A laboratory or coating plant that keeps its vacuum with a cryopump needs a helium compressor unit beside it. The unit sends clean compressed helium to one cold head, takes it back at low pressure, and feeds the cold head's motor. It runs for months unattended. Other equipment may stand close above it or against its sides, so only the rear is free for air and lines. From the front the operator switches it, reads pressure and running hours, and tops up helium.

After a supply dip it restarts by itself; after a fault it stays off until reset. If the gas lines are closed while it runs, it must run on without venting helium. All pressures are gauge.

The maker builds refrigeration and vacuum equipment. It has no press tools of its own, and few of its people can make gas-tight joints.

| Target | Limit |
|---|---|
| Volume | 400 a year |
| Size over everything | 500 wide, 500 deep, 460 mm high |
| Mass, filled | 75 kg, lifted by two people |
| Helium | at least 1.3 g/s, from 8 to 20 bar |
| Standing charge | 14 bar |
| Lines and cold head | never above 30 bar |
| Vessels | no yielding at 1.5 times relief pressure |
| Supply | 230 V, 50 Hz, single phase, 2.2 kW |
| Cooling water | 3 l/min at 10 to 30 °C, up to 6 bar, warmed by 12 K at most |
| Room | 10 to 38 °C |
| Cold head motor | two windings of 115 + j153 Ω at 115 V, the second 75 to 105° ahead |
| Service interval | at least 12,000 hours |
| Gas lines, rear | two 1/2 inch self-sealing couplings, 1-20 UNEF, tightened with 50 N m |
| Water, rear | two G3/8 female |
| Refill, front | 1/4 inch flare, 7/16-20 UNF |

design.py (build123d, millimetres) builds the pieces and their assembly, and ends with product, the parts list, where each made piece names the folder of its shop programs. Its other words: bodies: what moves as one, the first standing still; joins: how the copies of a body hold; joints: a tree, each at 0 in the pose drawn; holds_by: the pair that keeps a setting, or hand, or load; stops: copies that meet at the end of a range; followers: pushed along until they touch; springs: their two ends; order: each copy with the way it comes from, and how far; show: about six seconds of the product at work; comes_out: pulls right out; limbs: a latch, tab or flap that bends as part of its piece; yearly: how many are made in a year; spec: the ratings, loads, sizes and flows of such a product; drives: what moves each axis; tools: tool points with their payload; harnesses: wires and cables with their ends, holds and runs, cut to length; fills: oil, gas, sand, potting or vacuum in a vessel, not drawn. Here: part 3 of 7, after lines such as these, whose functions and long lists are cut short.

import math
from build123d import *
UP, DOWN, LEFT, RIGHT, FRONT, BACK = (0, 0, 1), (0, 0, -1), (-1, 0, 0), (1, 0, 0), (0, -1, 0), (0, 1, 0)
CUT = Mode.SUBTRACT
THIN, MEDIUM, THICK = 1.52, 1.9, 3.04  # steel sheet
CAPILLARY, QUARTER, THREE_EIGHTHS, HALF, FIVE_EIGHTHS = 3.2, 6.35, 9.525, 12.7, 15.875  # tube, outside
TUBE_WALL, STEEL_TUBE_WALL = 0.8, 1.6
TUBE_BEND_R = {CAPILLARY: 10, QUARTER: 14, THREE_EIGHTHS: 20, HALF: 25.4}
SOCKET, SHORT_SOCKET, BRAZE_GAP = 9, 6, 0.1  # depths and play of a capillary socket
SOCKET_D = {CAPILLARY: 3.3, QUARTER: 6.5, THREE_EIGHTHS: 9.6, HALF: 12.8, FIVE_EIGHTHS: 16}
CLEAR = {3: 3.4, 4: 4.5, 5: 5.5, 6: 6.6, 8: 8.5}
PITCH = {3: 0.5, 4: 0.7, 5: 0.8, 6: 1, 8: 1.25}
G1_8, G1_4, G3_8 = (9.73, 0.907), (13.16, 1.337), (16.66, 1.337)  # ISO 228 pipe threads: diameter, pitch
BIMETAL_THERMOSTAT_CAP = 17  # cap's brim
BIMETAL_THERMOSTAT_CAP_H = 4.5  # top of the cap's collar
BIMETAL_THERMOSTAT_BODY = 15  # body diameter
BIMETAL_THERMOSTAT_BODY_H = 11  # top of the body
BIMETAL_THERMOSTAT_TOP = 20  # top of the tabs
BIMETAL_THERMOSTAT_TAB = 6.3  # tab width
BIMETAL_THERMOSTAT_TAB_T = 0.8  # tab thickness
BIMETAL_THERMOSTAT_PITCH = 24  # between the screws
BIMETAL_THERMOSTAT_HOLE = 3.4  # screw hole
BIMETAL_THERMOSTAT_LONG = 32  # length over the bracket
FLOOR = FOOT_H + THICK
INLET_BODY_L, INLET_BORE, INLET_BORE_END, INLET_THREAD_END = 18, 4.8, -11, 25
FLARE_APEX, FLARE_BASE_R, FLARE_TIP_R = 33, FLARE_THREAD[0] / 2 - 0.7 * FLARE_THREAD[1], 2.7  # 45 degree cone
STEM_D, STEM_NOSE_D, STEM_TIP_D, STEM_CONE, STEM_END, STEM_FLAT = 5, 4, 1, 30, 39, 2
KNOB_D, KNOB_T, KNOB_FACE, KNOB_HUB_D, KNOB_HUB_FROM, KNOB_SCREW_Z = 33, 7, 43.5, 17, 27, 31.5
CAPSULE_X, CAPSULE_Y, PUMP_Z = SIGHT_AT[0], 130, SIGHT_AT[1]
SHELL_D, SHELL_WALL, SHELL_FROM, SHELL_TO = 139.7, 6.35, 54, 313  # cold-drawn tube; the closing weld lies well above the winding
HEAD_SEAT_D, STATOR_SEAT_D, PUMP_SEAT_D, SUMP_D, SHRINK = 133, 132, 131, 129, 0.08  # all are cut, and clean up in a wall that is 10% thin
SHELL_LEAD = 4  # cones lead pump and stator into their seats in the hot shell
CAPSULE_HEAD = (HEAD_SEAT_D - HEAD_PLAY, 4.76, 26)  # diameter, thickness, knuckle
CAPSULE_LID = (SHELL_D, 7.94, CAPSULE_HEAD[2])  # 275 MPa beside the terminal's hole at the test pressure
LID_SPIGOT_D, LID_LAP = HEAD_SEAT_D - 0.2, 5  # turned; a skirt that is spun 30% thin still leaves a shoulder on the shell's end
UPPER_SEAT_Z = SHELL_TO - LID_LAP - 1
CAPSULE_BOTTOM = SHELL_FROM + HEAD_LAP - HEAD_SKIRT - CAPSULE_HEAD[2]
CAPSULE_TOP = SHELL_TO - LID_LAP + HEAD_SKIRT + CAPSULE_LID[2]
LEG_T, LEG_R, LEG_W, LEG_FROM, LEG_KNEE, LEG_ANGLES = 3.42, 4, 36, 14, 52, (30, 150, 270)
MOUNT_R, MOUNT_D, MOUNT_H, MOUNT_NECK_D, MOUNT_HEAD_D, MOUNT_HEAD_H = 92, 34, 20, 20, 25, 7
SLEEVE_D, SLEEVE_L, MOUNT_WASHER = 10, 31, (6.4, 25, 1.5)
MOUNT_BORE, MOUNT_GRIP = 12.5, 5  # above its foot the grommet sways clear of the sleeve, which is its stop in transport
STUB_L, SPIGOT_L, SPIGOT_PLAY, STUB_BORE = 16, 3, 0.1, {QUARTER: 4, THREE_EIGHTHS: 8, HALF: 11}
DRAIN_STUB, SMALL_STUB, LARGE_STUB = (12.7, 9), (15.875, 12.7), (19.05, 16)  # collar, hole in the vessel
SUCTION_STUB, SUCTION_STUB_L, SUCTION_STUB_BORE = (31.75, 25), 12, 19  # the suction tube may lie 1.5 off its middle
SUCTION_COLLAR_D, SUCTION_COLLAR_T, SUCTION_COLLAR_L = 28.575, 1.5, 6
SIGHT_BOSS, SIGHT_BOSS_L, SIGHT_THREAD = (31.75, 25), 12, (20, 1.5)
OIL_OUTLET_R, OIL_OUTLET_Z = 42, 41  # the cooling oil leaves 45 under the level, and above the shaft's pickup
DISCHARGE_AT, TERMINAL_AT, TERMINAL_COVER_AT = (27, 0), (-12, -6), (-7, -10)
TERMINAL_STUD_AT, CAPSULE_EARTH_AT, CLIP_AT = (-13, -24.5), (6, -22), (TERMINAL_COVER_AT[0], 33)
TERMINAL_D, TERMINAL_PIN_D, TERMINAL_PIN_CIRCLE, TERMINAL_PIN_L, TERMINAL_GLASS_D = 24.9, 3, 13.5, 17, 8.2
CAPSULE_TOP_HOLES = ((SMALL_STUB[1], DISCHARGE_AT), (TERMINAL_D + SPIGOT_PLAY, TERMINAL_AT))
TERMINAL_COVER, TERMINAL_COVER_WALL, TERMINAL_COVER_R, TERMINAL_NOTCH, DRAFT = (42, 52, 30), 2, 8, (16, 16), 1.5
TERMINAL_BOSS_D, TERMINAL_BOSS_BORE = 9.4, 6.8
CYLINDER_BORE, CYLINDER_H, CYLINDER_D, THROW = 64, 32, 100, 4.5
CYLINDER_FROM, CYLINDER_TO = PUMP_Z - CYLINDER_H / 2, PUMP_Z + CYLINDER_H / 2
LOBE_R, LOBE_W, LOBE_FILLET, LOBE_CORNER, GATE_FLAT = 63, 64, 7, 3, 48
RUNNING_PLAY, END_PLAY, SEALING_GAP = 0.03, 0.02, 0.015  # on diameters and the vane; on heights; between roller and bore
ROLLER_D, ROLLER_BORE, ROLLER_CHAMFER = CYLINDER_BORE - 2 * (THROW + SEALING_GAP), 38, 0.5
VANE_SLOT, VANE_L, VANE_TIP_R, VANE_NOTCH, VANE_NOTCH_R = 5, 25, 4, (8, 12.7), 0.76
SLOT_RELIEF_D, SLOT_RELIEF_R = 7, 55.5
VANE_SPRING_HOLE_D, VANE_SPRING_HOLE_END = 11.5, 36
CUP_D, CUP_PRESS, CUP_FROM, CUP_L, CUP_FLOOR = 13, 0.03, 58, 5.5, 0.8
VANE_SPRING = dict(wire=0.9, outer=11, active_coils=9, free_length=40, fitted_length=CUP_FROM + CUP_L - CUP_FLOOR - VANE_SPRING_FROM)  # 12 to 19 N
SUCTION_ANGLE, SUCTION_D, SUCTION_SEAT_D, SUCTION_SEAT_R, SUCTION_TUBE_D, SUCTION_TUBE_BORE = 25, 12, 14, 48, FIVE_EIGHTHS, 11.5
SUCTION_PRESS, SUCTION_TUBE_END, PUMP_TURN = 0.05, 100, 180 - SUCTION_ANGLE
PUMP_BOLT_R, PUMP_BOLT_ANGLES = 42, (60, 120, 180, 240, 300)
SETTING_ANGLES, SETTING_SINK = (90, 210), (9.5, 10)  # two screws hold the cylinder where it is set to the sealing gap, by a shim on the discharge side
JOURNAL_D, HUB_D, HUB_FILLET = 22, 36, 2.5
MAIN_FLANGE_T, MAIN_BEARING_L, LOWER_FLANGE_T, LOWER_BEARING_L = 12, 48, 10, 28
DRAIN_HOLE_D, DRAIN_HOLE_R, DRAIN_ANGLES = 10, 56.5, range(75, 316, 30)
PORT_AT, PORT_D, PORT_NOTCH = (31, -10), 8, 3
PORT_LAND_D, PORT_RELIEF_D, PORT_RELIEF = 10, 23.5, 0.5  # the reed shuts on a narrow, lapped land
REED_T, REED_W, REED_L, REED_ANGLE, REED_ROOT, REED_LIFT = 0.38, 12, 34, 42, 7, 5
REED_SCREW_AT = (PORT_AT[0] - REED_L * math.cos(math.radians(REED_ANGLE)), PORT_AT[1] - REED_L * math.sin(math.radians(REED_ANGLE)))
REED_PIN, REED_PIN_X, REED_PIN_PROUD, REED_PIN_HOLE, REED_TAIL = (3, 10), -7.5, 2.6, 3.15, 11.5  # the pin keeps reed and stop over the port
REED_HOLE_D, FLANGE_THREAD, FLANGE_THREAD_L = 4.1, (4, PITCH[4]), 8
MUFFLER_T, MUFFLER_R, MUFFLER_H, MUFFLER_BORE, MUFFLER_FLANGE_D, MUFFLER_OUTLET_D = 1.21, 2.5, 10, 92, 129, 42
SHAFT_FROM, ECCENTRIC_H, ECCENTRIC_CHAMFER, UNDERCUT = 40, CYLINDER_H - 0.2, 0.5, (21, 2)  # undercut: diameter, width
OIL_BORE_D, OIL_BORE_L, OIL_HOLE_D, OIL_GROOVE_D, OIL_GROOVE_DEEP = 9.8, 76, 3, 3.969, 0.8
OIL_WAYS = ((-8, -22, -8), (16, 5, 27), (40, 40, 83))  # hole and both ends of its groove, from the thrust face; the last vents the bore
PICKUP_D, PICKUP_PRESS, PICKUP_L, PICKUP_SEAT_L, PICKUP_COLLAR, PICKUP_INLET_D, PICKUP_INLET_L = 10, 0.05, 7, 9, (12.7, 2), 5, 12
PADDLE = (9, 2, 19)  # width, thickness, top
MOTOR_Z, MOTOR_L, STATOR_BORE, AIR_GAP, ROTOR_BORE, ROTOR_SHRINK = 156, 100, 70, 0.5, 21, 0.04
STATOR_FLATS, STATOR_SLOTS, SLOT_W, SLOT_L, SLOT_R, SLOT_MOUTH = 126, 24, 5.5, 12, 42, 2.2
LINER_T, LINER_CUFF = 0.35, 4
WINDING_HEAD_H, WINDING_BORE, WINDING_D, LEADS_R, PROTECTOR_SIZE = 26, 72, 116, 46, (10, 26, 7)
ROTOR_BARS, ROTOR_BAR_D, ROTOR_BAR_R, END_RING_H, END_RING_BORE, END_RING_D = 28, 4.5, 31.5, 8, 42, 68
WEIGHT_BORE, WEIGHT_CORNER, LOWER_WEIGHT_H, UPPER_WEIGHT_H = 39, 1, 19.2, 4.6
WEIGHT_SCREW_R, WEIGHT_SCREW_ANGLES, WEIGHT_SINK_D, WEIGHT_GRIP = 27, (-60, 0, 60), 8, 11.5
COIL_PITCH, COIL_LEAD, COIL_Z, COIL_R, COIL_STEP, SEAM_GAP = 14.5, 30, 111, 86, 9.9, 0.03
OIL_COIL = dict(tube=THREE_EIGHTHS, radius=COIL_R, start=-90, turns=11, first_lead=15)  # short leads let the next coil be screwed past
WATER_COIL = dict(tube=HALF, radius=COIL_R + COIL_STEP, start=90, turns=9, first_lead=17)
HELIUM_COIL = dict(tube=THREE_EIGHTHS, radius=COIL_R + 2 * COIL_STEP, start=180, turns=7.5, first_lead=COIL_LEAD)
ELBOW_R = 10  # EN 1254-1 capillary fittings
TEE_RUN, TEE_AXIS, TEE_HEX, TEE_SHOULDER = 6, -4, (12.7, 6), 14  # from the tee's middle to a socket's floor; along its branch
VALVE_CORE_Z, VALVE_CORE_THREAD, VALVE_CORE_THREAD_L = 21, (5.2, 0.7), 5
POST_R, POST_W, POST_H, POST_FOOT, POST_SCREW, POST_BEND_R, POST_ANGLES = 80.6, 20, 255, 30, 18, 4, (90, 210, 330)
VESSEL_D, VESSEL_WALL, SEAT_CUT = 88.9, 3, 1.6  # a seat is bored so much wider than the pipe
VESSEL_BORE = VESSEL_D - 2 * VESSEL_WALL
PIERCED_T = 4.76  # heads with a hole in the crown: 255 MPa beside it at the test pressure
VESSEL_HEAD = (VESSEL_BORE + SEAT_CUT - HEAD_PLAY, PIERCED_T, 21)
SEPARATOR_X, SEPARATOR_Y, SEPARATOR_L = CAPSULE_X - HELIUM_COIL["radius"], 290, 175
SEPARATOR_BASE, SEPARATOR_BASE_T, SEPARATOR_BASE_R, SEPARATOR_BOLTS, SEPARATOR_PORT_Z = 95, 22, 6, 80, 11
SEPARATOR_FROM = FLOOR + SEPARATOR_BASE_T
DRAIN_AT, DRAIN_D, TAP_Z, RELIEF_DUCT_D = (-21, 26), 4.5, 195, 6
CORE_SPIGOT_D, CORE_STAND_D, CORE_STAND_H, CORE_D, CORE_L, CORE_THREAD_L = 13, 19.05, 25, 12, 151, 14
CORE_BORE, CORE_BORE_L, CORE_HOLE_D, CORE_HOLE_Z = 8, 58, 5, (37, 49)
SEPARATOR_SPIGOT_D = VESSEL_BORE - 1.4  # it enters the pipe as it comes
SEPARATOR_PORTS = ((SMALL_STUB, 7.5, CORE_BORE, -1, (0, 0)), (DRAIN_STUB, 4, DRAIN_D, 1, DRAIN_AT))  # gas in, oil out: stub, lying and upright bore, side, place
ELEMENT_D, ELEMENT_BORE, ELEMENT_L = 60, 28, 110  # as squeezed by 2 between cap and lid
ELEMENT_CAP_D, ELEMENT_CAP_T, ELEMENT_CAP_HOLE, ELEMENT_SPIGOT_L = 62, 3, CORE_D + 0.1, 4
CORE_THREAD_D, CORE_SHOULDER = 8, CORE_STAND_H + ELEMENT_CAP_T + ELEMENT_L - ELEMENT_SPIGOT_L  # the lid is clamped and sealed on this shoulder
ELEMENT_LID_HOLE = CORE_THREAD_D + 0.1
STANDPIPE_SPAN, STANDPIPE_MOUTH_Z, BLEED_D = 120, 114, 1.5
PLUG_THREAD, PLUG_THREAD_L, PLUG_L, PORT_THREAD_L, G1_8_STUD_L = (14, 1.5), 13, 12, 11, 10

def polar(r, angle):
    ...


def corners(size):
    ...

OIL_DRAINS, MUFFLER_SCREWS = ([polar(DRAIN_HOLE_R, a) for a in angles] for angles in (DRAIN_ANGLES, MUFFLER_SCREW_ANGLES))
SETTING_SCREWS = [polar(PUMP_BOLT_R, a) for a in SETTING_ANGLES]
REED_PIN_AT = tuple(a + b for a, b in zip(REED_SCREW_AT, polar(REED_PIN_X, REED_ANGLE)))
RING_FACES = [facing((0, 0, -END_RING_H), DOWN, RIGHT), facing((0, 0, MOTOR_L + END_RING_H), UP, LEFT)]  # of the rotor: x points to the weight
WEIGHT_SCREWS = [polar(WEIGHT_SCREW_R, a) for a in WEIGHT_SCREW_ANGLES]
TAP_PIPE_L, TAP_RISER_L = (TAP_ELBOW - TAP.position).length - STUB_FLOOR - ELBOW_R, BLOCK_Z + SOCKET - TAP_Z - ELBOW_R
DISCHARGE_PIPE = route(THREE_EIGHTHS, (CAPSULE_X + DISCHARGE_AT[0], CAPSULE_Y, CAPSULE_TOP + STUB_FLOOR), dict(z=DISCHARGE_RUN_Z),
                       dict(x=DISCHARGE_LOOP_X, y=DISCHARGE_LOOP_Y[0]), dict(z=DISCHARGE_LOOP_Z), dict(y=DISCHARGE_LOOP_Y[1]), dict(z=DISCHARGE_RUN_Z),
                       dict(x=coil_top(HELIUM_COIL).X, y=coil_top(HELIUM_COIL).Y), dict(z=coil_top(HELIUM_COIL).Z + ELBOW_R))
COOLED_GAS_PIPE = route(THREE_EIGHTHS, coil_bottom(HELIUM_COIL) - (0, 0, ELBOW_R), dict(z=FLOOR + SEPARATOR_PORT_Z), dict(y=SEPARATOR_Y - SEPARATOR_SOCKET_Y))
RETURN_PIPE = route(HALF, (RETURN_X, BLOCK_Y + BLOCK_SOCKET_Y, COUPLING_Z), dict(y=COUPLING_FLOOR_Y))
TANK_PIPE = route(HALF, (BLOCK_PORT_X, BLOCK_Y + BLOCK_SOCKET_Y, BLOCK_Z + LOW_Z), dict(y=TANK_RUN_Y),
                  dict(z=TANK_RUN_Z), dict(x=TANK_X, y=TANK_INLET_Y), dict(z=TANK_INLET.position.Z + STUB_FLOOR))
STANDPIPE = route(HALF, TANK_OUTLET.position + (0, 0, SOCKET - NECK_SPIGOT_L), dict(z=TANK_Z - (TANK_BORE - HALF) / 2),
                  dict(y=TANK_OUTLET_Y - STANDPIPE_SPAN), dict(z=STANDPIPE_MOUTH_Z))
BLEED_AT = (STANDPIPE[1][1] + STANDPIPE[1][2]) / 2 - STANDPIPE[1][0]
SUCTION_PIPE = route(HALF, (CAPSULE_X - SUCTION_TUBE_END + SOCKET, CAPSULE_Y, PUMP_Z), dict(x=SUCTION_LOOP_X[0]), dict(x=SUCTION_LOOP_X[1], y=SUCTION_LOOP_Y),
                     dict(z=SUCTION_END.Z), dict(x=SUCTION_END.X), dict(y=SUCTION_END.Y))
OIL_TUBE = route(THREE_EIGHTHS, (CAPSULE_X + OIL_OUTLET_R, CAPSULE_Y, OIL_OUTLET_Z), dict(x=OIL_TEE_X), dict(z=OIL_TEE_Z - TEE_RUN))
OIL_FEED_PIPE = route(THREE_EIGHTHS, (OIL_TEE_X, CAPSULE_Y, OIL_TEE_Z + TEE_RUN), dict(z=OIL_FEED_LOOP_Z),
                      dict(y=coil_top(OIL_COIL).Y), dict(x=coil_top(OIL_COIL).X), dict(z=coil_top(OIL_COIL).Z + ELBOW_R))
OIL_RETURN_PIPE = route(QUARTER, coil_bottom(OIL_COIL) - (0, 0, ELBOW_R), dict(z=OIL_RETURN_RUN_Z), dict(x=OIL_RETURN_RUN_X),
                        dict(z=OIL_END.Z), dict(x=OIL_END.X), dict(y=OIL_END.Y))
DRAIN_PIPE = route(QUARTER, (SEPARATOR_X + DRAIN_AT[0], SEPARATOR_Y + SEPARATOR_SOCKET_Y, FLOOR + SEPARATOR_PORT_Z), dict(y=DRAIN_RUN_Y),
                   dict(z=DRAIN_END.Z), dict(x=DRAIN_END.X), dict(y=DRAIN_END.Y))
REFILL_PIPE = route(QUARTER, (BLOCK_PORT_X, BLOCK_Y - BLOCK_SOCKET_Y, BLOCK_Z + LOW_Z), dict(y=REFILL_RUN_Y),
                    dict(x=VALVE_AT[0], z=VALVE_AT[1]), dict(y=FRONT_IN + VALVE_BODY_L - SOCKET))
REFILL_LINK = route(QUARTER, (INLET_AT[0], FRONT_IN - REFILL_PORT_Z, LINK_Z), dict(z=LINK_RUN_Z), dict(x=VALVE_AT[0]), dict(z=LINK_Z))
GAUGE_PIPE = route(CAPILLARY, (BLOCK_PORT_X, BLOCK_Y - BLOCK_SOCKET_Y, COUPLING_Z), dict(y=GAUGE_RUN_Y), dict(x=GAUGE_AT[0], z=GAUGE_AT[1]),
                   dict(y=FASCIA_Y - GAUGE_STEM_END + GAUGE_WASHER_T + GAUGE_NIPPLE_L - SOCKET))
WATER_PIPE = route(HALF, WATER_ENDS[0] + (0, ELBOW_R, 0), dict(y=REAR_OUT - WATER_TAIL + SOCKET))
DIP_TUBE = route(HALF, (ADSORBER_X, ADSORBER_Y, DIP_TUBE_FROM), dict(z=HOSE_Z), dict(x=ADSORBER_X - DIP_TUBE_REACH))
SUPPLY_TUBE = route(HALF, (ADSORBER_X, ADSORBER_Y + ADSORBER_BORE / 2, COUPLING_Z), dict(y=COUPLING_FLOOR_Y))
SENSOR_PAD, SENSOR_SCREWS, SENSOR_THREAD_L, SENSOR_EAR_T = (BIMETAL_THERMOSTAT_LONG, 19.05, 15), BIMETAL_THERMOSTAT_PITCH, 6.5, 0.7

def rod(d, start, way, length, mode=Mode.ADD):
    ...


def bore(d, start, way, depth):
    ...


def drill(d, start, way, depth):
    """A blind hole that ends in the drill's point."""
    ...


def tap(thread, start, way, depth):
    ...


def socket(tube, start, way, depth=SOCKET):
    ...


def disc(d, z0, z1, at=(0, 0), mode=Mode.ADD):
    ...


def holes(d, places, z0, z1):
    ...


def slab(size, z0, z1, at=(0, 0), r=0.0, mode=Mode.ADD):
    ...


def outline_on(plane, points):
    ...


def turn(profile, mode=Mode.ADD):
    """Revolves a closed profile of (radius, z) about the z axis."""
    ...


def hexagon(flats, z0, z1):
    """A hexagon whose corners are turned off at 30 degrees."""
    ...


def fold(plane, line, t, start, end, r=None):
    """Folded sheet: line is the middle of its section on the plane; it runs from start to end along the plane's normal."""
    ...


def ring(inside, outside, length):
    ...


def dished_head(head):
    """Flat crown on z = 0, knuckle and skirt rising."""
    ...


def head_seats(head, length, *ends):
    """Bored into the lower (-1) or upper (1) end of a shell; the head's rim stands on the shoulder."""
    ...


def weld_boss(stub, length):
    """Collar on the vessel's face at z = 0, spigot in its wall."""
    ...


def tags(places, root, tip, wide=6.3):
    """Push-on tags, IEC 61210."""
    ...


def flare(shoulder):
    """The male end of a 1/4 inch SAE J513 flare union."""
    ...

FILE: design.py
def make_refill_knob():
    with BuildPart() as knob:
        disc(KNOB_D, KNOB_FACE - KNOB_T, KNOB_FACE)
        fillet(knob.edges().filter_by(GeomType.CIRCLE), 1)
        disc(KNOB_HUB_D, KNOB_HUB_FROM, KNOB_FACE - KNOB_T)
        drill(STEM_D, (0, 0, KNOB_HUB_FROM), UP, STEM_END - KNOB_HUB_FROM)
        bore(3, (0, 0, KNOB_SCREW_Z), FRONT, KNOB_HUB_D / 2)
    return knob.part


# ================================================================ Capsule
def make_capsule_shell():
    length, stator = SHELL_TO - SHELL_FROM, MOTOR_Z - SHELL_FROM
    with BuildPart() as shell:
        add(ring(SUMP_D, SHELL_D, length))
        disc(PUMP_SEAT_D, CYLINDER_TO - SHELL_FROM, length, mode=CUT)
        for small, large, z in ((PUMP_SEAT_D, STATOR_SEAT_D, stator), (STATOR_SEAT_D, HEAD_SEAT_D, UPPER_SEAT_Z - SHELL_FROM)):
            turn([(0, z - SHELL_LEAD), (small / 2, z - SHELL_LEAD), (large / 2, z), (large / 2, length), (0, length)], CUT)
        head_seats(CAPSULE_HEAD, length, -1)
        bore(SUCTION_STUB[1], (0, 0, PUMP_Z - SHELL_FROM), LEFT, SHELL_D)
        bore(SIGHT_BOSS[1], (0, 0, PUMP_Z - SHELL_FROM), FRONT, SHELL_D)
    return shell.part


def make_capsule_bottom():
    with BuildPart() as head:
        dished_head(CAPSULE_HEAD)
        bore(SOCKET_D[THREE_EIGHTHS], (0, 0, OIL_OUTLET_Z - CAPSULE_BOTTOM), RIGHT, SHELL_D)
    return head.part


def make_capsule_top():
    """Its spigot centres it and backs the closing weld; its shoulder stands on the shell's end."""
    with BuildPart() as head:
        dished_head(CAPSULE_LID)
        with Locations((0, 0, CAPSULE_TOP - SHELL_TO)):
            add(ring(LID_SPIGOT_D, SHELL_D, LID_LAP), mode=CUT)
        chamfer(head.edges().group_by(Axis.Z)[-1].sort_by(SortBy.RADIUS)[-1], 0.5)
        for d, (x, y) in CAPSULE_TOP_HOLES:
            holes(d, [(x, -y)], 0, CAPSULE_LID[1])
    return head.part


def make_capsule_leg():
    """Its upper face at z = 0 lies under the bottom head."""
    rise = FLOOR + MOUNT_H + LEG_T - CAPSULE_BOTTOM
    with BuildPart() as leg:
        fold(Plane.XZ, [(LEG_FROM, -LEG_T / 2), (LEG_KNEE, -LEG_T / 2), (LEG_KNEE + rise, rise - LEG_T / 2), (MOUNT_R, rise - LEG_T / 2)], LEG_T, -LEG_W / 2, LEG_W / 2, LEG_R)
        disc(LEG_W, rise - LEG_T, rise, (MOUNT_R, 0))
        holes(MOUNT_NECK_D, [(MOUNT_R, 0)], rise - LEG_T, rise)
    return leg.part


def make_mount_rubber():
    with BuildPart() as mount:
        disc(MOUNT_D, 0, MOUNT_H)
        fillet(mount.edges().filter_by(GeomType.CIRCLE), 2)
        disc(MOUNT_NECK_D, MOUNT_H, MOUNT_H + LEG_T)
        with Locations((0, 0, MOUNT_H + LEG_T + MOUNT_HEAD_H / 2)):
            Cone(MOUNT_HEAD_D / 2, MOUNT_NECK_D / 2, MOUNT_HEAD_H)
        disc(SLEEVE_D, 0, MOUNT_GRIP, mode=CUT)
        disc(MOUNT_BORE, MOUNT_GRIP, SLEEVE_L, mode=CUT)
    return mount.part


def pipe_stub(stub, tube):
    with BuildPart() as piece:
        weld_boss(stub, STUB_L)
        chamfer(piece.edges().group_by(Axis.Z)[-1], 0.5)
        disc(STUB_BORE[tube], -SPIGOT_L, STUB_L, mode=CUT)
        socket(tube, (0, 0, STUB_L), DOWN)
    return piece.part


def make_drain_stub():
    return pipe_stub(DRAIN_STUB, QUARTER)


def make_small_stub():
    return pipe_stub(SMALL_STUB, THREE_EIGHTHS)


def make_large_stub():
    return pipe_stub(LARGE_STUB, HALF)


def make_suction_stub():
    with BuildPart() as stub:
        weld_boss(SUCTION_STUB, SUCTION_STUB_L)
        chamfer(stub.edges().group_by(Axis.Z)[-1], 0.5)
        disc(SUCTION_STUB_BORE, -SPIGOT_L, SUCTION_STUB_L, mode=CUT)
    return stub.part


def make_suction_collar():
    """It is slid over the suction tube wherever that lies, and brazed to it and to the stub's face."""
    with BuildPart() as collar:
        disc(SUCTION_COLLAR_D, 0, SUCTION_COLLAR_T)
        disc(SOCKET_D[SUCTION_TUBE_D] + 2 * SUCTION_COLLAR_T, SUCTION_COLLAR_T, SUCTION_COLLAR_L)
        disc(SOCKET_D[SUCTION_TUBE_D], 0, SUCTION_COLLAR_L, mode=CUT)
    return collar.part


def make_suction_tube():
    """Its nose is pressed into the cylinder."""
    nose, length = LOBE_R + 1 - SUCTION_SEAT_R, SUCTION_TUBE_END - SUCTION_SEAT_R
    with BuildPart() as tube:
        disc(SUCTION_SEAT_D + SUCTION_PRESS, 0, nose)
        chamfer(tube.edges().group_by(Axis.Z)[0], 0.4)
        disc(SUCTION_TUBE_D, nose, length)
        disc(SUCTION_TUBE_BORE, 0, length, mode=CUT)
        socket(HALF, (0, 0, length), DOWN)
    return tube.part


def make_sight_boss():
    with BuildPart() as boss:
        weld_boss(SIGHT_BOSS, SIGHT_BOSS_L)
        chamfer(boss.edges().group_by(Axis.Z)[-1], 0.5)
        disc(SIGHT_THREAD[0], -SPIGOT_L, SIGHT_BOSS_L, mode=CUT)
    return boss.part


def make_sight_plug():
    with BuildPart() as plug:
        hexagon(24, 0, 8)
        disc(SIGHT_THREAD[0], -10, 0)
        disc(14, -10, 8, mode=CUT)
        disc(16, 1, 7, mode=CUT)
    return plug.part


def make_sight_window():
    with BuildPart() as window:
        disc(16, 1, 7)
    return window.part


def pump_holes(bolt_d, way, thick):
    """Screw holes, from the face at z = 0."""
    for angle in PUMP_BOLT_ANGLES:
        bore(bolt_d, (*polar(PUMP_BOLT_R, angle), 0), way, thick)


def cylinder_body(high):
    """The cast outside, drafted from the parting at half height."""
    with BuildSketch(Plane.XY.offset(CYLINDER_H / 2), mode=Mode.PRIVATE) as plan:
        Rectangle(LOBE_R, LOBE_W, rotation=SUCTION_ANGLE / 2, align=(Align.MIN, Align.CENTER))
        Circle(LOBE_R, mode=Mode.INTERSECT)
        Circle(CYLINDER_D / 2)
        fillet(plan.edges().filter_by(GeomType.LINE).vertices().sort_by_distance((0, 0, 0))[:2], LOBE_FILLET)
        fillet(plan.edges().filter_by(GeomType.LINE).vertices().sort_by_distance((0, 0, 0))[2:], LOBE_CORNER)
    with BuildPart(mode=Mode.PRIVATE) as body:
        extrude(plan.sketch, high / 2, taper=DRAFT)
        mirror(about=Plane.XY.offset(CYLINDER_H / 2))
    return body.part


def make_cylinder():
    suction = (*polar(1, SUCTION_ANGLE), 0)
    with BuildPart() as cylinder:
        add(cylinder_body(CYLINDER_H))
        split(bisect_by=Plane.YZ.offset(-GATE_FLAT))  # the casting's gate is milled off
        disc(CYLINDER_BORE, 0, CYLINDER_H, mode=CUT)
        slab((SLOT_RELIEF_R, VANE_SLOT), 0, CYLINDER_H, (SLOT_RELIEF_R / 2, 0), mode=CUT)
        holes(SLOT_RELIEF_D, [(SLOT_RELIEF_R, 0)], 0, CYLINDER_H)
        pump_holes(CLEAR[6], UP, CYLINDER_H)
        holes(CLEAR[5], SETTING_SCREWS, 0, CYLINDER_H)
        holes(SETTING_SINK[0], SETTING_SCREWS, 0, SETTING_SINK[1])
        bore(SUCTION_D, (0, 0, CYLINDER_H / 2), suction, LOBE_R)
        bore(SUCTION_SEAT_D, (*polar(SUCTION_SEAT_R, SUCTION_ANGLE), CYLINDER_H / 2), suction, LOBE_R)
        bore(VANE_SPRING_HOLE_D, (VANE_SPRING_HOLE_END, 0, CYLINDER_H / 2), RIGHT, LOBE_R)
        bore(CUP_D, (CUP_FROM, 0, CYLINDER_H / 2), RIGHT, LOBE_R)
        holes(PORT_D, [PORT_AT], CYLINDER_H - PORT_NOTCH, CYLINDER_H)
    return cylinder.part


def bearing_plate(d, flange, length):
    """The face at z = 0 closes the cylinder."""
    with BuildPart(mode=Mode.PRIVATE) as plate:
        disc(d, 0, flange)
        chamfer(plate.edges().group_by(Axis.Z)[0], 0.2)
        disc(HUB_D, flange, length)
        fillet(plate.edges().filter_by(GeomType.CIRCLE).group_by(SortBy.RADIUS)[0].sort_by(Axis.Z)[0], HUB_FILLET)
        disc(JOURNAL_D, 0, length, mode=CUT)
        chamfer(plate.edges(Select.LAST).filter_by(GeomType.CIRCLE), 0.5)
    add(plate.part)


def make_main_bearing():
    with BuildPart() as bearing:
        bearing_plate(PUMP_SEAT_D + SHRINK, MAIN_FLANGE_T, MAIN_BEARING_L)
        pump_holes(6, UP, MAIN_FLANGE_T)
        holes(5, SETTING_SCREWS, 0, MAIN_FLANGE_T)
        holes(PORT_D, [PORT_AT], 0, MAIN_FLANGE_T)
        with Locations((*PORT_AT, MAIN_FLANGE_T - PORT_RELIEF)):
            add(ring(PORT_LAND_D, PORT_RELIEF_D, PORT_RELIEF), mode=CUT)
        holes(REED_PIN[0], [REED_PIN_AT], 0, MAIN_FLANGE_T)
        for at in (REED_SCREW_AT, *MUFFLER_SCREWS):
            tap(FLANGE_THREAD, (*at, MAIN_FLANGE_T), DOWN, FLANGE_THREAD_L)
        holes(DRAIN_HOLE_D, OIL_DRAINS, 0, MAIN_FLANGE_T)
    return bearing.part


def make_lower_bearing():
    with BuildPart() as bearing:
        bearing_plate(CYLINDER_D, LOWER_FLANGE_T, LOWER_BEARING_L)
        mirror(about=Plane.XY, mode=Mode.REPLACE)
        pump_holes(CLEAR[6], DOWN, LOWER_FLANGE_T)
    return bearing.part


def oiled_side(z):
    """How far the shaft's unloaded side lies from the axis."""
    return (ROLLER_BORE - RUNNING_PLAY) / 2 - THROW if 0 < z < ECCENTRIC_H else (JOURNAL_D - RUNNING_PLAY) / 2


def make_crankshaft():
    """z = 0 is the eccentric's thrust face. The bore lifts sump oil to a groove in each of the three bearings."""
    bottom, shoulder = SHAFT_FROM - CYLINDER_FROM, MOTOR_Z - CYLINDER_FROM
    with BuildPart() as shaft:
        disc(ROLLER_BORE - RUNNING_PLAY, 0, ECCENTRIC_H, (-THROW, 0))
        chamfer(shaft.edges().group_by(Axis.Z)[0], ECCENTRIC_CHAMFER)
        disc(UNDERCUT[0], -UNDERCUT[1], ECCENTRIC_H + UNDERCUT[1])
        disc(JOURNAL_D - RUNNING_PLAY, bottom, -UNDERCUT[1])
        disc(JOURNAL_D - RUNNING_PLAY, ECCENTRIC_H + UNDERCUT[1], shoulder)
        disc(ROTOR_BORE + ROTOR_SHRINK, shoulder, shoulder + MOTOR_L)
        chamfer(shaft.edges().group_by(Axis.Z)[0] + shaft.edges().group_by(Axis.Z)[-1], 1)
        drill(OIL_BORE_D, (0, 0, bottom), UP, OIL_BORE_L)
        bore(PICKUP_D, (0, 0, bottom), UP, PICKUP_SEAT_L)
        for z, start, end in OIL_WAYS:
            x = oiled_side(z) + OIL_GROOVE_D / 2 - OIL_GROOVE_DEEP
            disc(OIL_GROOVE_D, start, end, (x, 0), CUT)
            with Locations((x, 0, start), (x, 0, end)):
                Sphere(OIL_GROOVE_D / 2, mode=CUT)
            bore(OIL_HOLE_D, (0, 0, z), RIGHT, ROLLER_BORE)
    return shaft.part


def make_oil_pickup():
    """Oil enters on the axis, and the paddle spins it up the shaft's bore. z = 0 is the shaft's end."""
    with BuildPart() as pickup:
        disc(PICKUP_COLLAR[0], -PICKUP_COLLAR[1], 0)
        disc(PICKUP_D + PICKUP_PRESS, 0, PICKUP_L)
        chamfer(pickup.edges().group_by(Axis.Z)[-1], 0.25)
        disc(PADDLE[0], PICKUP_L, PADDLE[2])
        for side in (-1, 1):
            slab((PICKUP_D, PICKUP_D), PICKUP_L, PADDLE[2], (0, side * (PICKUP_D + PADDLE[1]) / 2), mode=CUT)
        drill(PICKUP_INLET_D, (0, 0, -PICKUP_COLLAR[1]), UP, PICKUP_INLET_L)
    return pickup.part


def make_roller():
    with BuildPart() as roller:
        add(ring(ROLLER_BORE, ROLLER_D, CYLINDER_H - END_PLAY))
        chamfer(roller.edges().filter_by(GeomType.CIRCLE).group_by(SortBy.RADIUS)[0], ROLLER_CHAMFER)
    return roller.part


def make_vane():
    """The tip lies at the origin."""
    high = CYLINDER_H - END_PLAY
    with BuildPart() as vane:
        with BuildSketch():
            with Locations((VANE_TIP_R, 0)):
                Circle(VANE_TIP_R)
                Rectangle(VANE_L, 2 * VANE_TIP_R, align=(Align.MIN, Align.CENTER))
            Rectangle(VANE_L, VANE_SLOT - RUNNING_PLAY, align=(Align.MIN, Align.CENTER), mode=Mode.INTERSECT)
        extrude(amount=high)
        with BuildSketch(Plane.XZ):  # spring seat
            with Locations((VANE_L, high / 2)):
                RectangleRounded(2 * VANE_NOTCH[0], VANE_NOTCH[1], VANE_NOTCH_R)
        extrude(amount=VANE_SLOT, both=True, mode=CUT)
    return vane.part


def coil_spring(spring):
    return ring(spring["outer"] - 2 * spring["wire"], spring["outer"], spring["fitted_length"])


def make_vane_spring():
    return coil_spring(VANE_SPRING)


def make_spring_cup():
    """Pressed into the cylinder behind the vane spring; its rim lies at z = 0."""
    with BuildPart() as cup:
        disc(CUP_D + CUP_PRESS, 0, CUP_L)
        chamfer(cup.edges().group_by(Axis.Z)[0], 0.25)
        disc(VANE_SPRING_HOLE_D, 0, CUP_L - CUP_FLOOR, mode=CUT)
    return cup.part


def reed_holes(t):
    holes(REED_HOLE_D, [(0, 0)], 0, t)
    holes(REED_PIN_HOLE, [(REED_PIN_X, 0)], 0, t)


def make_discharge_reed():
    with BuildPart() as reed:
        with BuildSketch(), Locations((-REED_TAIL, 0)):
            SlotOverall(REED_TAIL + REED_L + REED_W / 2, REED_W, align=(Align.MIN, Align.CENTER))
        extrude(amount=REED_T)
        reed_holes(REED_T)
    return reed.part


def make_reed_stop():
    reach = REED_L + REED_W / 2 - REED_ROOT
    with BuildPart() as stop:
        fold(Plane.XZ, [(-REED_TAIL, MEDIUM / 2), (REED_ROOT, MEDIUM / 2), (REED_ROOT + reach, MEDIUM / 2 + reach * math.tan(math.radians(REED_LIFT)))], MEDIUM, -REED_W / 2, REED_W / 2)
        reed_holes(MEDIUM)
    return stop.part


def make_muffler():
    """A cup over the reed, with its crown on z = 0. The gas leaves round the bearing's hub, where the rotor flings its oil out."""
    inner, wall, rim = MUFFLER_OUTLET_D / 2, MUFFLER_BORE / 2, MUFFLER_FLANGE_D / 2
    tight, wide = [(wall, MUFFLER_T), (wall + MUFFLER_T, MUFFLER_H - MUFFLER_T)], [(wall + MUFFLER_T, 0), (wall, MUFFLER_H)]
    with BuildPart() as muffler:
        with BuildSketch(Plane.XZ) as section:
            Polygon((inner, 0), wide[0], tight[1], (rim, MUFFLER_H - MUFFLER_T), (rim, MUFFLER_H), wide[1], tight[0], (inner, MUFFLER_T), align=None)
            for bends, radius in ((tight, MUFFLER_R), (wide, MUFFLER_R + MUFFLER_T)):
                fillet([section.vertices().sort_by_distance(at)[0] for at in bends], radius)
        revolve(axis=Axis.Z)
        for d, places in ((DRAIN_HOLE_D, OIL_DRAINS), (CLEAR[4], MUFFLER_SCREWS)):
            holes(d, [(x, -y) for x, y in places], MUFFLER_H - MUFFLER_T, MUFFLER_H)
    return muffler.part


def make_stator_core():
    with BuildPart() as core:
        with BuildSketch():
            Circle((STATOR_SEAT_D + SHRINK) / 2)
            Rectangle(STATOR_FLATS, STATOR_FLATS, mode=Mode.INTERSECT)  # the gas rises past the flats
            Circle(STATOR_BORE / 2, mode=CUT)
            with PolarLocations(SLOT_R, STATOR_SLOTS):
                SlotOverall(SLOT_L, SLOT_W, mode=CUT)
                Rectangle(SLOT_L, SLOT_MOUTH, align=(Align.MAX, Align.CENTER), mode=CUT)
        extrude(amount=MOTOR_L)
    return core.part

def make_slot_liner():
    with BuildPart() as liner:
        with BuildSketch(Plane.XY.offset(-LINER_CUFF)):
            SlotOverall(SLOT_L, SLOT_W)
            offset(amount=-LINER_T, mode=CUT)
        extrude(amount=MOTOR_L + 2 * LINER_CUFF)
    return liner.part


def make_stator_winding():
    middle = (WINDING_HEAD_H + LINER_CUFF) / 2
    with BuildPart() as winding:
        with BuildSketch(Plane.XZ) as heads:
            with Locations([((WINDING_BORE + WINDING_D) / 4, z) for z in (-middle, MOTOR_L + middle)]):
                Rectangle((WINDING_D - WINDING_BORE) / 2, WINDING_HEAD_H - LINER_CUFF)
            fillet(heads.vertices().group_by(Axis.Y)[0] + heads.vertices().group_by(Axis.Y)[-1], 6)
        revolve(axis=Axis.Z)
        with BuildSketch(Plane.XY.offset(-LINER_CUFF)):
            with PolarLocations(SLOT_R, STATOR_SLOTS):
                SlotOverall(SLOT_L - 2 * LINER_T, SLOT_W - 2 * LINER_T)
        extrude(amount=MOTOR_L + 2 * LINER_CUFF)
    return winding.part


def make_motor_protector():
    with BuildPart() as protector:
        slab(PROTECTOR_SIZE, 0, PROTECTOR_SIZE[2], r=3)
    return protector.part


def rotor_bars(mode):
    with PolarLocations(ROTOR_BAR_R, ROTOR_BARS):
        Cylinder(ROTOR_BAR_D / 2, MOTOR_L, align=(Align.CENTER, Align.CENTER, Align.MIN), mode=mode)


def make_rotor_core():
    with BuildPart() as core:
        add(ring(ROTOR_BORE, STATOR_BORE - 2 * AIR_GAP, MOTOR_L))
        rotor_bars(CUT)
    return core.part


def make_rotor_cage():
    """Bars and end rings, tapped for the balance weights."""
    with BuildPart() as cage:
        rotor_bars(Mode.ADD)
        with Locations((0, 0, -END_RING_H), (0, 0, MOTOR_L)):
            add(ring(END_RING_BORE, END_RING_D, END_RING_H))
        with Locations(RING_FACES):
            holes(4, WEIGHT_SCREWS, -END_RING_H, 0)
    return cage.part


def balance_weight(high):
    """Half a ring; the face at z = 0 lies on the rotor."""
    with BuildPart() as weight:
        with BuildSketch() as plan:
            Circle(END_RING_D / 2)
            Circle(WEIGHT_BORE / 2, mode=CUT)
            split(bisect_by=Plane.YZ)
            fillet(plan.edges().filter_by(GeomType.LINE).vertices(), WEIGHT_CORNER)
        extrude(amount=high)
        holes(CLEAR[4], WEIGHT_SCREWS, 0, high)
    return weight.part


def make_lower_weight():
    with BuildPart() as weight:
        add(balance_weight(LOWER_WEIGHT_H))
        holes(WEIGHT_SINK_D, WEIGHT_SCREWS, WEIGHT_GRIP, LOWER_WEIGHT_H)
    return weight.part


def make_upper_weight():
    return balance_weight(UPPER_WEIGHT_H)


TERMINAL_PINS = [polar(TERMINAL_PIN_CIRCLE / 2, a) for a in (60, 180, 300)]


def make_terminal_body():
    """z = 0 is the outer face of the top head."""
    with BuildPart() as body:
        disc(TERMINAL_D, -CAPSULE_LID[1], 2)
        disc(TERMINAL_D + 5, -CAPSULE_LID[1] - 1.5, -CAPSULE_LID[1])
        disc(TERMINAL_D - 2, -CAPSULE_LID[1] - 1.5, -2, mode=CUT)
        holes(TERMINAL_GLASS_D, TERMINAL_PINS, -2, 2)
    return body.part


def make_terminal_seals():
    with BuildPart() as seals:
        with Locations([(*at, -2) for at in TERMINAL_PINS]):
            add(ring(TERMINAL_PIN_D, TERMINAL_GLASS_D, 4))
        with Locations([(*at, z) for at in TERMINAL_PINS for z in (-5, 2)]):
            add(ring(TERMINAL_PIN_D, TERMINAL_GLASS_D + 1, 3))
    return seals.part


def make_terminal_pin():
    root = TERMINAL_PIN_L - 8
    with BuildPart() as pin:
        disc(TERMINAL_PIN_D, -root, root)
        for side in (-1, 1):
            rod(TERMINAL_PIN_D + 1, (0, 0, 5 * side), (0, 0, side), 1)
            tags([(0, 0)], side * root, side * TERMINAL_PIN_L)
    return pin.part


def terminal_cover_form(less=0):
    wide, long, high = TERMINAL_COVER
    with BuildPart() as form:
        with BuildSketch():
            RectangleRounded(wide - 2 * less, long - 2 * less, TERMINAL_COVER_R - less)
        extrude(amount=high - less, taper=DRAFT)
        fillet(form.edges().group_by(Axis.Z)[-1], 2 * TERMINAL_COVER_WALL - less)
    return form.part


def make_terminal_cover():
    _, long, high = TERMINAL_COVER
    with BuildPart() as cover:
        add(terminal_cover_form())
        add(terminal_cover_form(TERMINAL_COVER_WALL), mode=CUT)
        half, notch = TERMINAL_NOTCH[0] / 2, TERMINAL_NOTCH[1]
        extrude(outline_on(Plane.XZ, [(-half - 1, 0), (half + 1, 0), (half, notch), (-half, notch)]), long, dir=BACK, mode=CUT)  # cable way
        fillet(cover.edges().filter_by(Axis.Y).filter_by_position(Axis.Z, notch - 1, notch + 1), half / 2)
        with Locations(Vector(*TERMINAL_STUD_AT, high / 2) - TERMINAL_COVER_AT):  # the nut bears on this boss
            Cone(TERMINAL_BOSS_D / 2, TERMINAL_BOSS_D / 2 + 0.3, high)
            Cone(TERMINAL_BOSS_BORE / 2, CLEAR[5] / 2, high, mode=CUT)
        fillet(cover.faces().filter_by(Axis.Z).sort_by(Axis.Z)[-2].inner_wires().edges(), 0.75 * TERMINAL_COVER_WALL)
    return cover.part


# ================================================================ Cooler and pipes
def tube_section(plane, d, wall=TUBE_WALL):
    with BuildSketch(plane, mode=Mode.PRIVATE) as section:
        Circle(d / 2)
        Circle(d / 2 - wall, mode=CUT)
    return section.sketch


def wound_tube(coil):
    """A right-hand helix that starts on the x axis, with a level lead at each end."""
    d, r, halves = coil["tube"], coil["radius"], round(2 * coil["turns"])
    section = tube_section(Plane((r, 0, 0), x_dir=UP, z_dir=BACK), d)
    with BuildPart() as tube:
        with BuildLine(mode=Mode.PRIVATE) as path:
            Helix(COIL_PITCH, COIL_PITCH / 2, r)
        half_turn = sweep(section, path.line, is_frenet=True, mode=Mode.PRIVATE)
        with Locations([Pos(0, 0, k * COIL_PITCH / 2) * Rot(0, 0, 180 * k) for k in range(halves)]):
            add(half_turn, clean=False)
        extrude(section, -coil["first_lead"], clean=False)
        extrude(Pos(0, 0, halves * COIL_PITCH / 2) * Rot(0, 0, 180 * halves) * section, COIL_LEAD, clean=False)
    return tube.part


def make_oil_coil():
    return wound_tube(OIL_COIL)


def make_water_coil():
    return wound_tube(WATER_COIL)


def make_helium_coil():
    return wound_tube(HELIUM_COIL)


def make_cooler_post():
    with BuildPart() as post:
        fold(Plane.XZ, [(-THICK / 2, POST_H), (-THICK / 2, THICK / 2), (POST_FOOT, THICK / 2)], THICK, -POST_W / 2, POST_W / 2, POST_BEND_R)
        holes(CLEAR[6], [(POST_SCREW, 0)], 0, THICK)
    return post.part


def bent_tube(pipe, wall=TUBE_WALL, radius=None):
    """The first end lies at the origin."""
    d, points = pipe[0], [p - pipe[1][0] for p in pipe[1]]
    with BuildPart() as tube:
        with BuildLine(mode=Mode.PRIVATE) as path:
            FilletPolyline(*points, radius=radius or TUBE_BEND_R[d]) if len(points) > 2 else Line(*points)
        sweep(tube_section(Plane(points[0], z_dir=points[1]), d, wall), path.wire())
    return tube.part


def make_discharge_pipe():
    return bent_tube(DISCHARGE_PIPE)


def make_cooled_gas_pipe():
    return bent_tube(COOLED_GAS_PIPE)


def make_tap_pipe():
    return ring(THREE_EIGHTHS - 2 * TUBE_WALL, THREE_EIGHTHS, TAP_PIPE_L)


def make_tap_riser():
    return ring(THREE_EIGHTHS - 2 * TUBE_WALL, THREE_EIGHTHS, TAP_RISER_L)


def make_return_pipe():
    return bent_tube(RETURN_PIPE)


def make_tank_pipe():
    return bent_tube(TANK_PIPE)


def make_suction_pipe():
    return bent_tube(SUCTION_PIPE)


def make_oil_feed_pipe():
    return bent_tube(OIL_FEED_PIPE)


def make_oil_return_pipe():
    return bent_tube(OIL_RETURN_PIPE)


def make_drain_pipe():
    return bent_tube(DRAIN_PIPE)


def make_refill_pipe():
    return bent_tube(REFILL_PIPE)


def make_refill_link():
    return bent_tube(REFILL_LINK)


def make_gauge_pipe():
    return bent_tube(GAUGE_PIPE)


def make_water_pipe():
    return bent_tube(WATER_PIPE)


def make_oil_tube():
    return bent_tube(OIL_TUBE, STEEL_TUBE_WALL)


def make_standpipe():
    with BuildPart() as pipe:
        add(bent_tube(STANDPIPE, STEEL_TUBE_WALL))
        bore(BLEED_D, BLEED_AT, RIGHT, HALF)
    return pipe.part


def make_dip_tube():
    return bent_tube(DIP_TUBE, STEEL_TUBE_WALL)


def make_supply_tube():
    return bent_tube(SUPPLY_TUBE, STEEL_TUBE_WALL)


def make_elbow(first, second, deep=SOCKET):
    """The centre lines meet at the origin; the first socket opens to +x, the second to +z."""
    outside = first + BRAZE_GAP + 2 * TUBE_WALL
    with BuildPart() as elbow:
        revolve(tube_section(Plane.YZ.offset(ELBOW_R), outside - 0.8, 1), Axis((ELBOW_R, 0, ELBOW_R), BACK), 90)
        for d, way in ((first, RIGHT), (second, UP)):
            floor = Vector(way) * ELBOW_R
            rod(outside, floor, way, deep)
            bore(d + BRAZE_GAP, floor, way, deep)
    return elbow.part


def make_oil_tee():
    """The run lies along x; the branch is a flare that takes a valve core."""
    middle = Vector(0, 0, TEE_AXIS)
    with BuildPart() as tee:
        disc(THREE_EIGHTHS, TEE_AXIS, TEE_SHOULDER)
        hexagon(TEE_HEX[0], TEE_SHOULDER - TEE_HEX[1], TEE_SHOULDER)
        flare(TEE_SHOULDER)
        for way in (LEFT, RIGHT):
            rod(SOCKET_D[THREE_EIGHTHS] + 2 * TUBE_WALL, middle, way, TEE_RUN + SOCKET)
            bore(STUB_BORE[THREE_EIGHTHS], middle, way, TEE_RUN)
            socket(THREE_EIGHTHS, middle + Vector(way) * TEE_RUN, way)
        disc(INLET_BORE, TEE_AXIS, VALVE_CORE_Z, mode=CUT)
        disc(VALVE_CORE_THREAD[0], VALVE_CORE_Z, FLARE_APEX, mode=CUT)
    return tee.part


def make_valve_core():
    with BuildPart() as core:
        disc(INLET_BORE - 0.8, VALVE_CORE_Z - 11, VALVE_CORE_Z)
        disc(VALVE_CORE_THREAD[0], VALVE_CORE_Z, VALVE_CORE_Z + VALVE_CORE_THREAD_L)
        disc(1.8, VALVE_CORE_Z, FLARE_APEX - FLARE_TIP_R - 0.5)
    return core.part


def make_thermostat_pad():
    """The pipe runs along the x axis."""
    with BuildPart() as pad:
        slab(SENSOR_PAD, 0, SENSOR_PAD[2])
        bore(SOCKET_D[THREE_EIGHTHS], (-SENSOR_PAD[0] / 2, 0, 0), RIGHT, SENSOR_PAD[0])
        for x in (-SENSOR_SCREWS / 2, SENSOR_SCREWS / 2):
            tap((3, PITCH[3]), (x, 0, SENSOR_PAD[2]), DOWN, SENSOR_THREAD_L)
    return pad.part


def make_bimetal_thermostat_body():
    with BuildPart() as body:
        with Locations((0, 0, 0.6)):
            Cylinder(BIMETAL_THERMOSTAT_BODY / 2 - 0.5, BIMETAL_THERMOSTAT_BODY_H - 0.6, align=(Align.CENTER, Align.CENTER, Align.MIN))
        with Locations((0, 0, BIMETAL_THERMOSTAT_CAP_H)):
            Cylinder(BIMETAL_THERMOSTAT_BODY / 2, BIMETAL_THERMOSTAT_BODY_H - BIMETAL_THERMOSTAT_CAP_H, align=(Align.CENTER, Align.CENTER, Align.MIN))
        fillet(body.edges().group_by(Axis.Z)[-1], 0.4)
        with Locations((0, 0, BIMETAL_THERMOSTAT_BODY_H)):
            Box(1.6, BIMETAL_THERMOSTAT_BODY - 2, 3, align=(Align.CENTER, Align.CENTER, Align.CENTER))  # the rib between the tabs
    return body.part


def make_bimetal_thermostat_cap():
    with BuildPart() as cap:
        Cylinder(BIMETAL_THERMOSTAT_CAP / 2, 1.5, align=(Align.CENTER, Align.CENTER, Align.MIN))
        fillet(cap.edges().group_by(Axis.Z)[0], 0.5)
        Cylinder(BIMETAL_THERMOSTAT_BODY / 2 - 0.1, BIMETAL_THERMOSTAT_CAP_H, align=(Align.CENTER, Align.CENTER, Align.MIN))  # the collar, crimped on the body
        with Locations((0, 0, 0.6)):
            Cylinder(BIMETAL_THERMOSTAT_BODY / 2 - 0.5, BIMETAL_THERMOSTAT_CAP_H, align=(Align.CENTER, Align.CENTER, Align.MIN), mode=Mode.SUBTRACT)
    return cap.part


def make_bimetal_thermostat_bracket():
    a, b, c = BIMETAL_THERMOSTAT_CAP / 2 + 0.1, BIMETAL_THERMOSTAT_CAP / 2 + 0.3, BIMETAL_THERMOSTAT_LONG / 2
    with BuildPart() as bracket:
        with BuildSketch(Plane.XZ):  # seen from the side: the ring lies on the brim, the ears step down to the surface
            with BuildLine():
                Polyline((-c, 0.1), (-b, 0.1), (-a, 1.5), (a, 1.5), (b, 0.1), (c, 0.1), (c, 0.7), (b + 0.45, 0.7), (a + 0.45, 2.1), (-a - 0.45, 2.1), (-b - 0.45, 0.7), (-c, 0.7), close=True)
            make_face()
        extrude(amount=15, both=True)
        with BuildSketch():
            with BuildSketch(mode=Mode.PRIVATE) as rounds:
                Circle(BIMETAL_THERMOSTAT_CAP / 2 + 1.6)
                with Locations((-BIMETAL_THERMOSTAT_PITCH / 2, 0), (BIMETAL_THERMOSTAT_PITCH / 2, 0)):
                    Circle((BIMETAL_THERMOSTAT_LONG - BIMETAL_THERMOSTAT_PITCH) / 2)
            make_hull(rounds.sketch.edges())
            Circle(BIMETAL_THERMOSTAT_BODY / 2 + 0.1, mode=Mode.SUBTRACT)
            with Locations((-BIMETAL_THERMOSTAT_PITCH / 2, 0), (BIMETAL_THERMOSTAT_PITCH / 2, 0)):
                Circle(BIMETAL_THERMOSTAT_HOLE / 2, mode=Mode.SUBTRACT)
        extrude(amount=5, mode=Mode.INTERSECT)
    return bracket.part


def make_bimetal_thermostat_tabs():
    with BuildPart() as tabs:
        for s in (-1, 1):
            with Locations((s * 3.9, 0, BIMETAL_THERMOSTAT_BODY_H + BIMETAL_THERMOSTAT_TAB_T / 2)):
                Box(5, BIMETAL_THERMOSTAT_TAB, BIMETAL_THERMOSTAT_TAB_T)
            with Locations((s * 3.4, 0, BIMETAL_THERMOSTAT_BODY_H)):
                Cylinder(1.5, 1.5, align=(Align.CENTER, Align.CENTER, Align.MIN))  # rivet
            with Locations((s * (6.4 - BIMETAL_THERMOSTAT_TAB_T / 2), 0, BIMETAL_THERMOSTAT_BODY_H)):
                Box(BIMETAL_THERMOSTAT_TAB_T, BIMETAL_THERMOSTAT_TAB, BIMETAL_THERMOSTAT_TOP - BIMETAL_THERMOSTAT_BODY_H, align=(Align.CENTER, Align.CENTER, Align.MIN))
            with Locations(Location((s * 6, 0, BIMETAL_THERMOSTAT_TOP - 4), (0, 90, 0))):
                Cylinder(0.9, 3, mode=Mode.SUBTRACT)  # the receptacle snaps in this hole
        chamfer(tabs.edges().group_by(Axis.Z)[-1].filter_by(Axis.X), 1)
    return tabs.part


# ================================================================ Separator, adsorber and tank
def make_separator_base():
    half, deck = SEPARATOR_BASE / 2, SEPARATOR_BASE_T + SPIGOT_L
    with BuildPart() as base:
        slab((SEPARATOR_BASE, SEPARATOR_BASE), 0, SEPARATOR_BASE_T, r=SEPARATOR_BASE_R)
        disc(SEPARATOR_SPIGOT_D, SEPARATOR_BASE_T, deck)
        holes(CLEAR[6], corners((SEPARATOR_BOLTS, SEPARATOR_BOLTS)), 0, SEPARATOR_BASE_T)
        for stub, lying, d, side, (x, y) in SEPARATOR_PORTS:
            bore(stub[1], (x, side * half, SEPARATOR_PORT_Z), (0, -side, 0), SPIGOT_L)
            drill(lying, (x, side * half, SEPARATOR_PORT_Z), (0, -side, 0), half - side * y)
            drill(d, (x, y, deck), DOWN, deck - SEPARATOR_PORT_Z + d / 2)
        disc(CORE_SPIGOT_D, SEPARATOR_BASE_T, deck, mode=CUT)
        tap(G1_8, (half, 0, SEPARATOR_PORT_Z), LEFT, PORT_THREAD_L)  # safety valve
        drill(RELIEF_DUCT_D, (half, 0, SEPARATOR_PORT_Z), LEFT, half)
    return base.part


def make_separator_shell():
    with BuildPart() as shell:
        add(ring(VESSEL_BORE, VESSEL_D, SEPARATOR_L))
        head_seats(VESSEL_HEAD, SEPARATOR_L, 1)
        bore(SMALL_STUB[1], (0, 0, TAP_Z - SEPARATOR_FROM), RIGHT, VESSEL_D)
    return shell.part


def make_vessel_head():
    with BuildPart() as head:
        dished_head(VESSEL_HEAD)
        disc(LARGE_STUB[1], 0, PIERCED_T, mode=CUT)
    return head.part


def make_element_core():
    with BuildPart() as core:
        weld_boss((CORE_STAND_D, CORE_SPIGOT_D), CORE_STAND_H)
        disc(CORE_D, CORE_STAND_H, CORE_SHOULDER)
        disc(CORE_THREAD_D, CORE_SHOULDER, CORE_L)
        chamfer(core.edges().group_by(Axis.Z)[-1], 0.8)
        drill(CORE_BORE, (0, 0, -SPIGOT_L), UP, CORE_BORE_L)
        for z, way in zip(CORE_HOLE_Z, (RIGHT, BACK)):
            bore(CORE_HOLE_D, Vector(0, 0, z) - Vector(way) * CORE_D, way, 2 * CORE_D)
    return core.part


def element_end(hole):
    """The element's end seals on the face at z = 0 and is centred by the spigot."""
    with BuildPart() as cap:
        disc(ELEMENT_CAP_D, -ELEMENT_CAP_T, 0)
        disc(ELEMENT_BORE, 0, ELEMENT_SPIGOT_L)
        chamfer(cap.edges().group_by(Axis.Z)[-1], 1)
        disc(hole, -ELEMENT_CAP_T, ELEMENT_SPIGOT_L, mode=CUT)
        chamfer(cap.edges().group_by(Axis.Z)[0], 0.3)
    return cap.part


def make_element_cap():
    return element_end(ELEMENT_CAP_HOLE)


def make_element_lid():
    return element_end(ELEMENT_LID_HOLE)
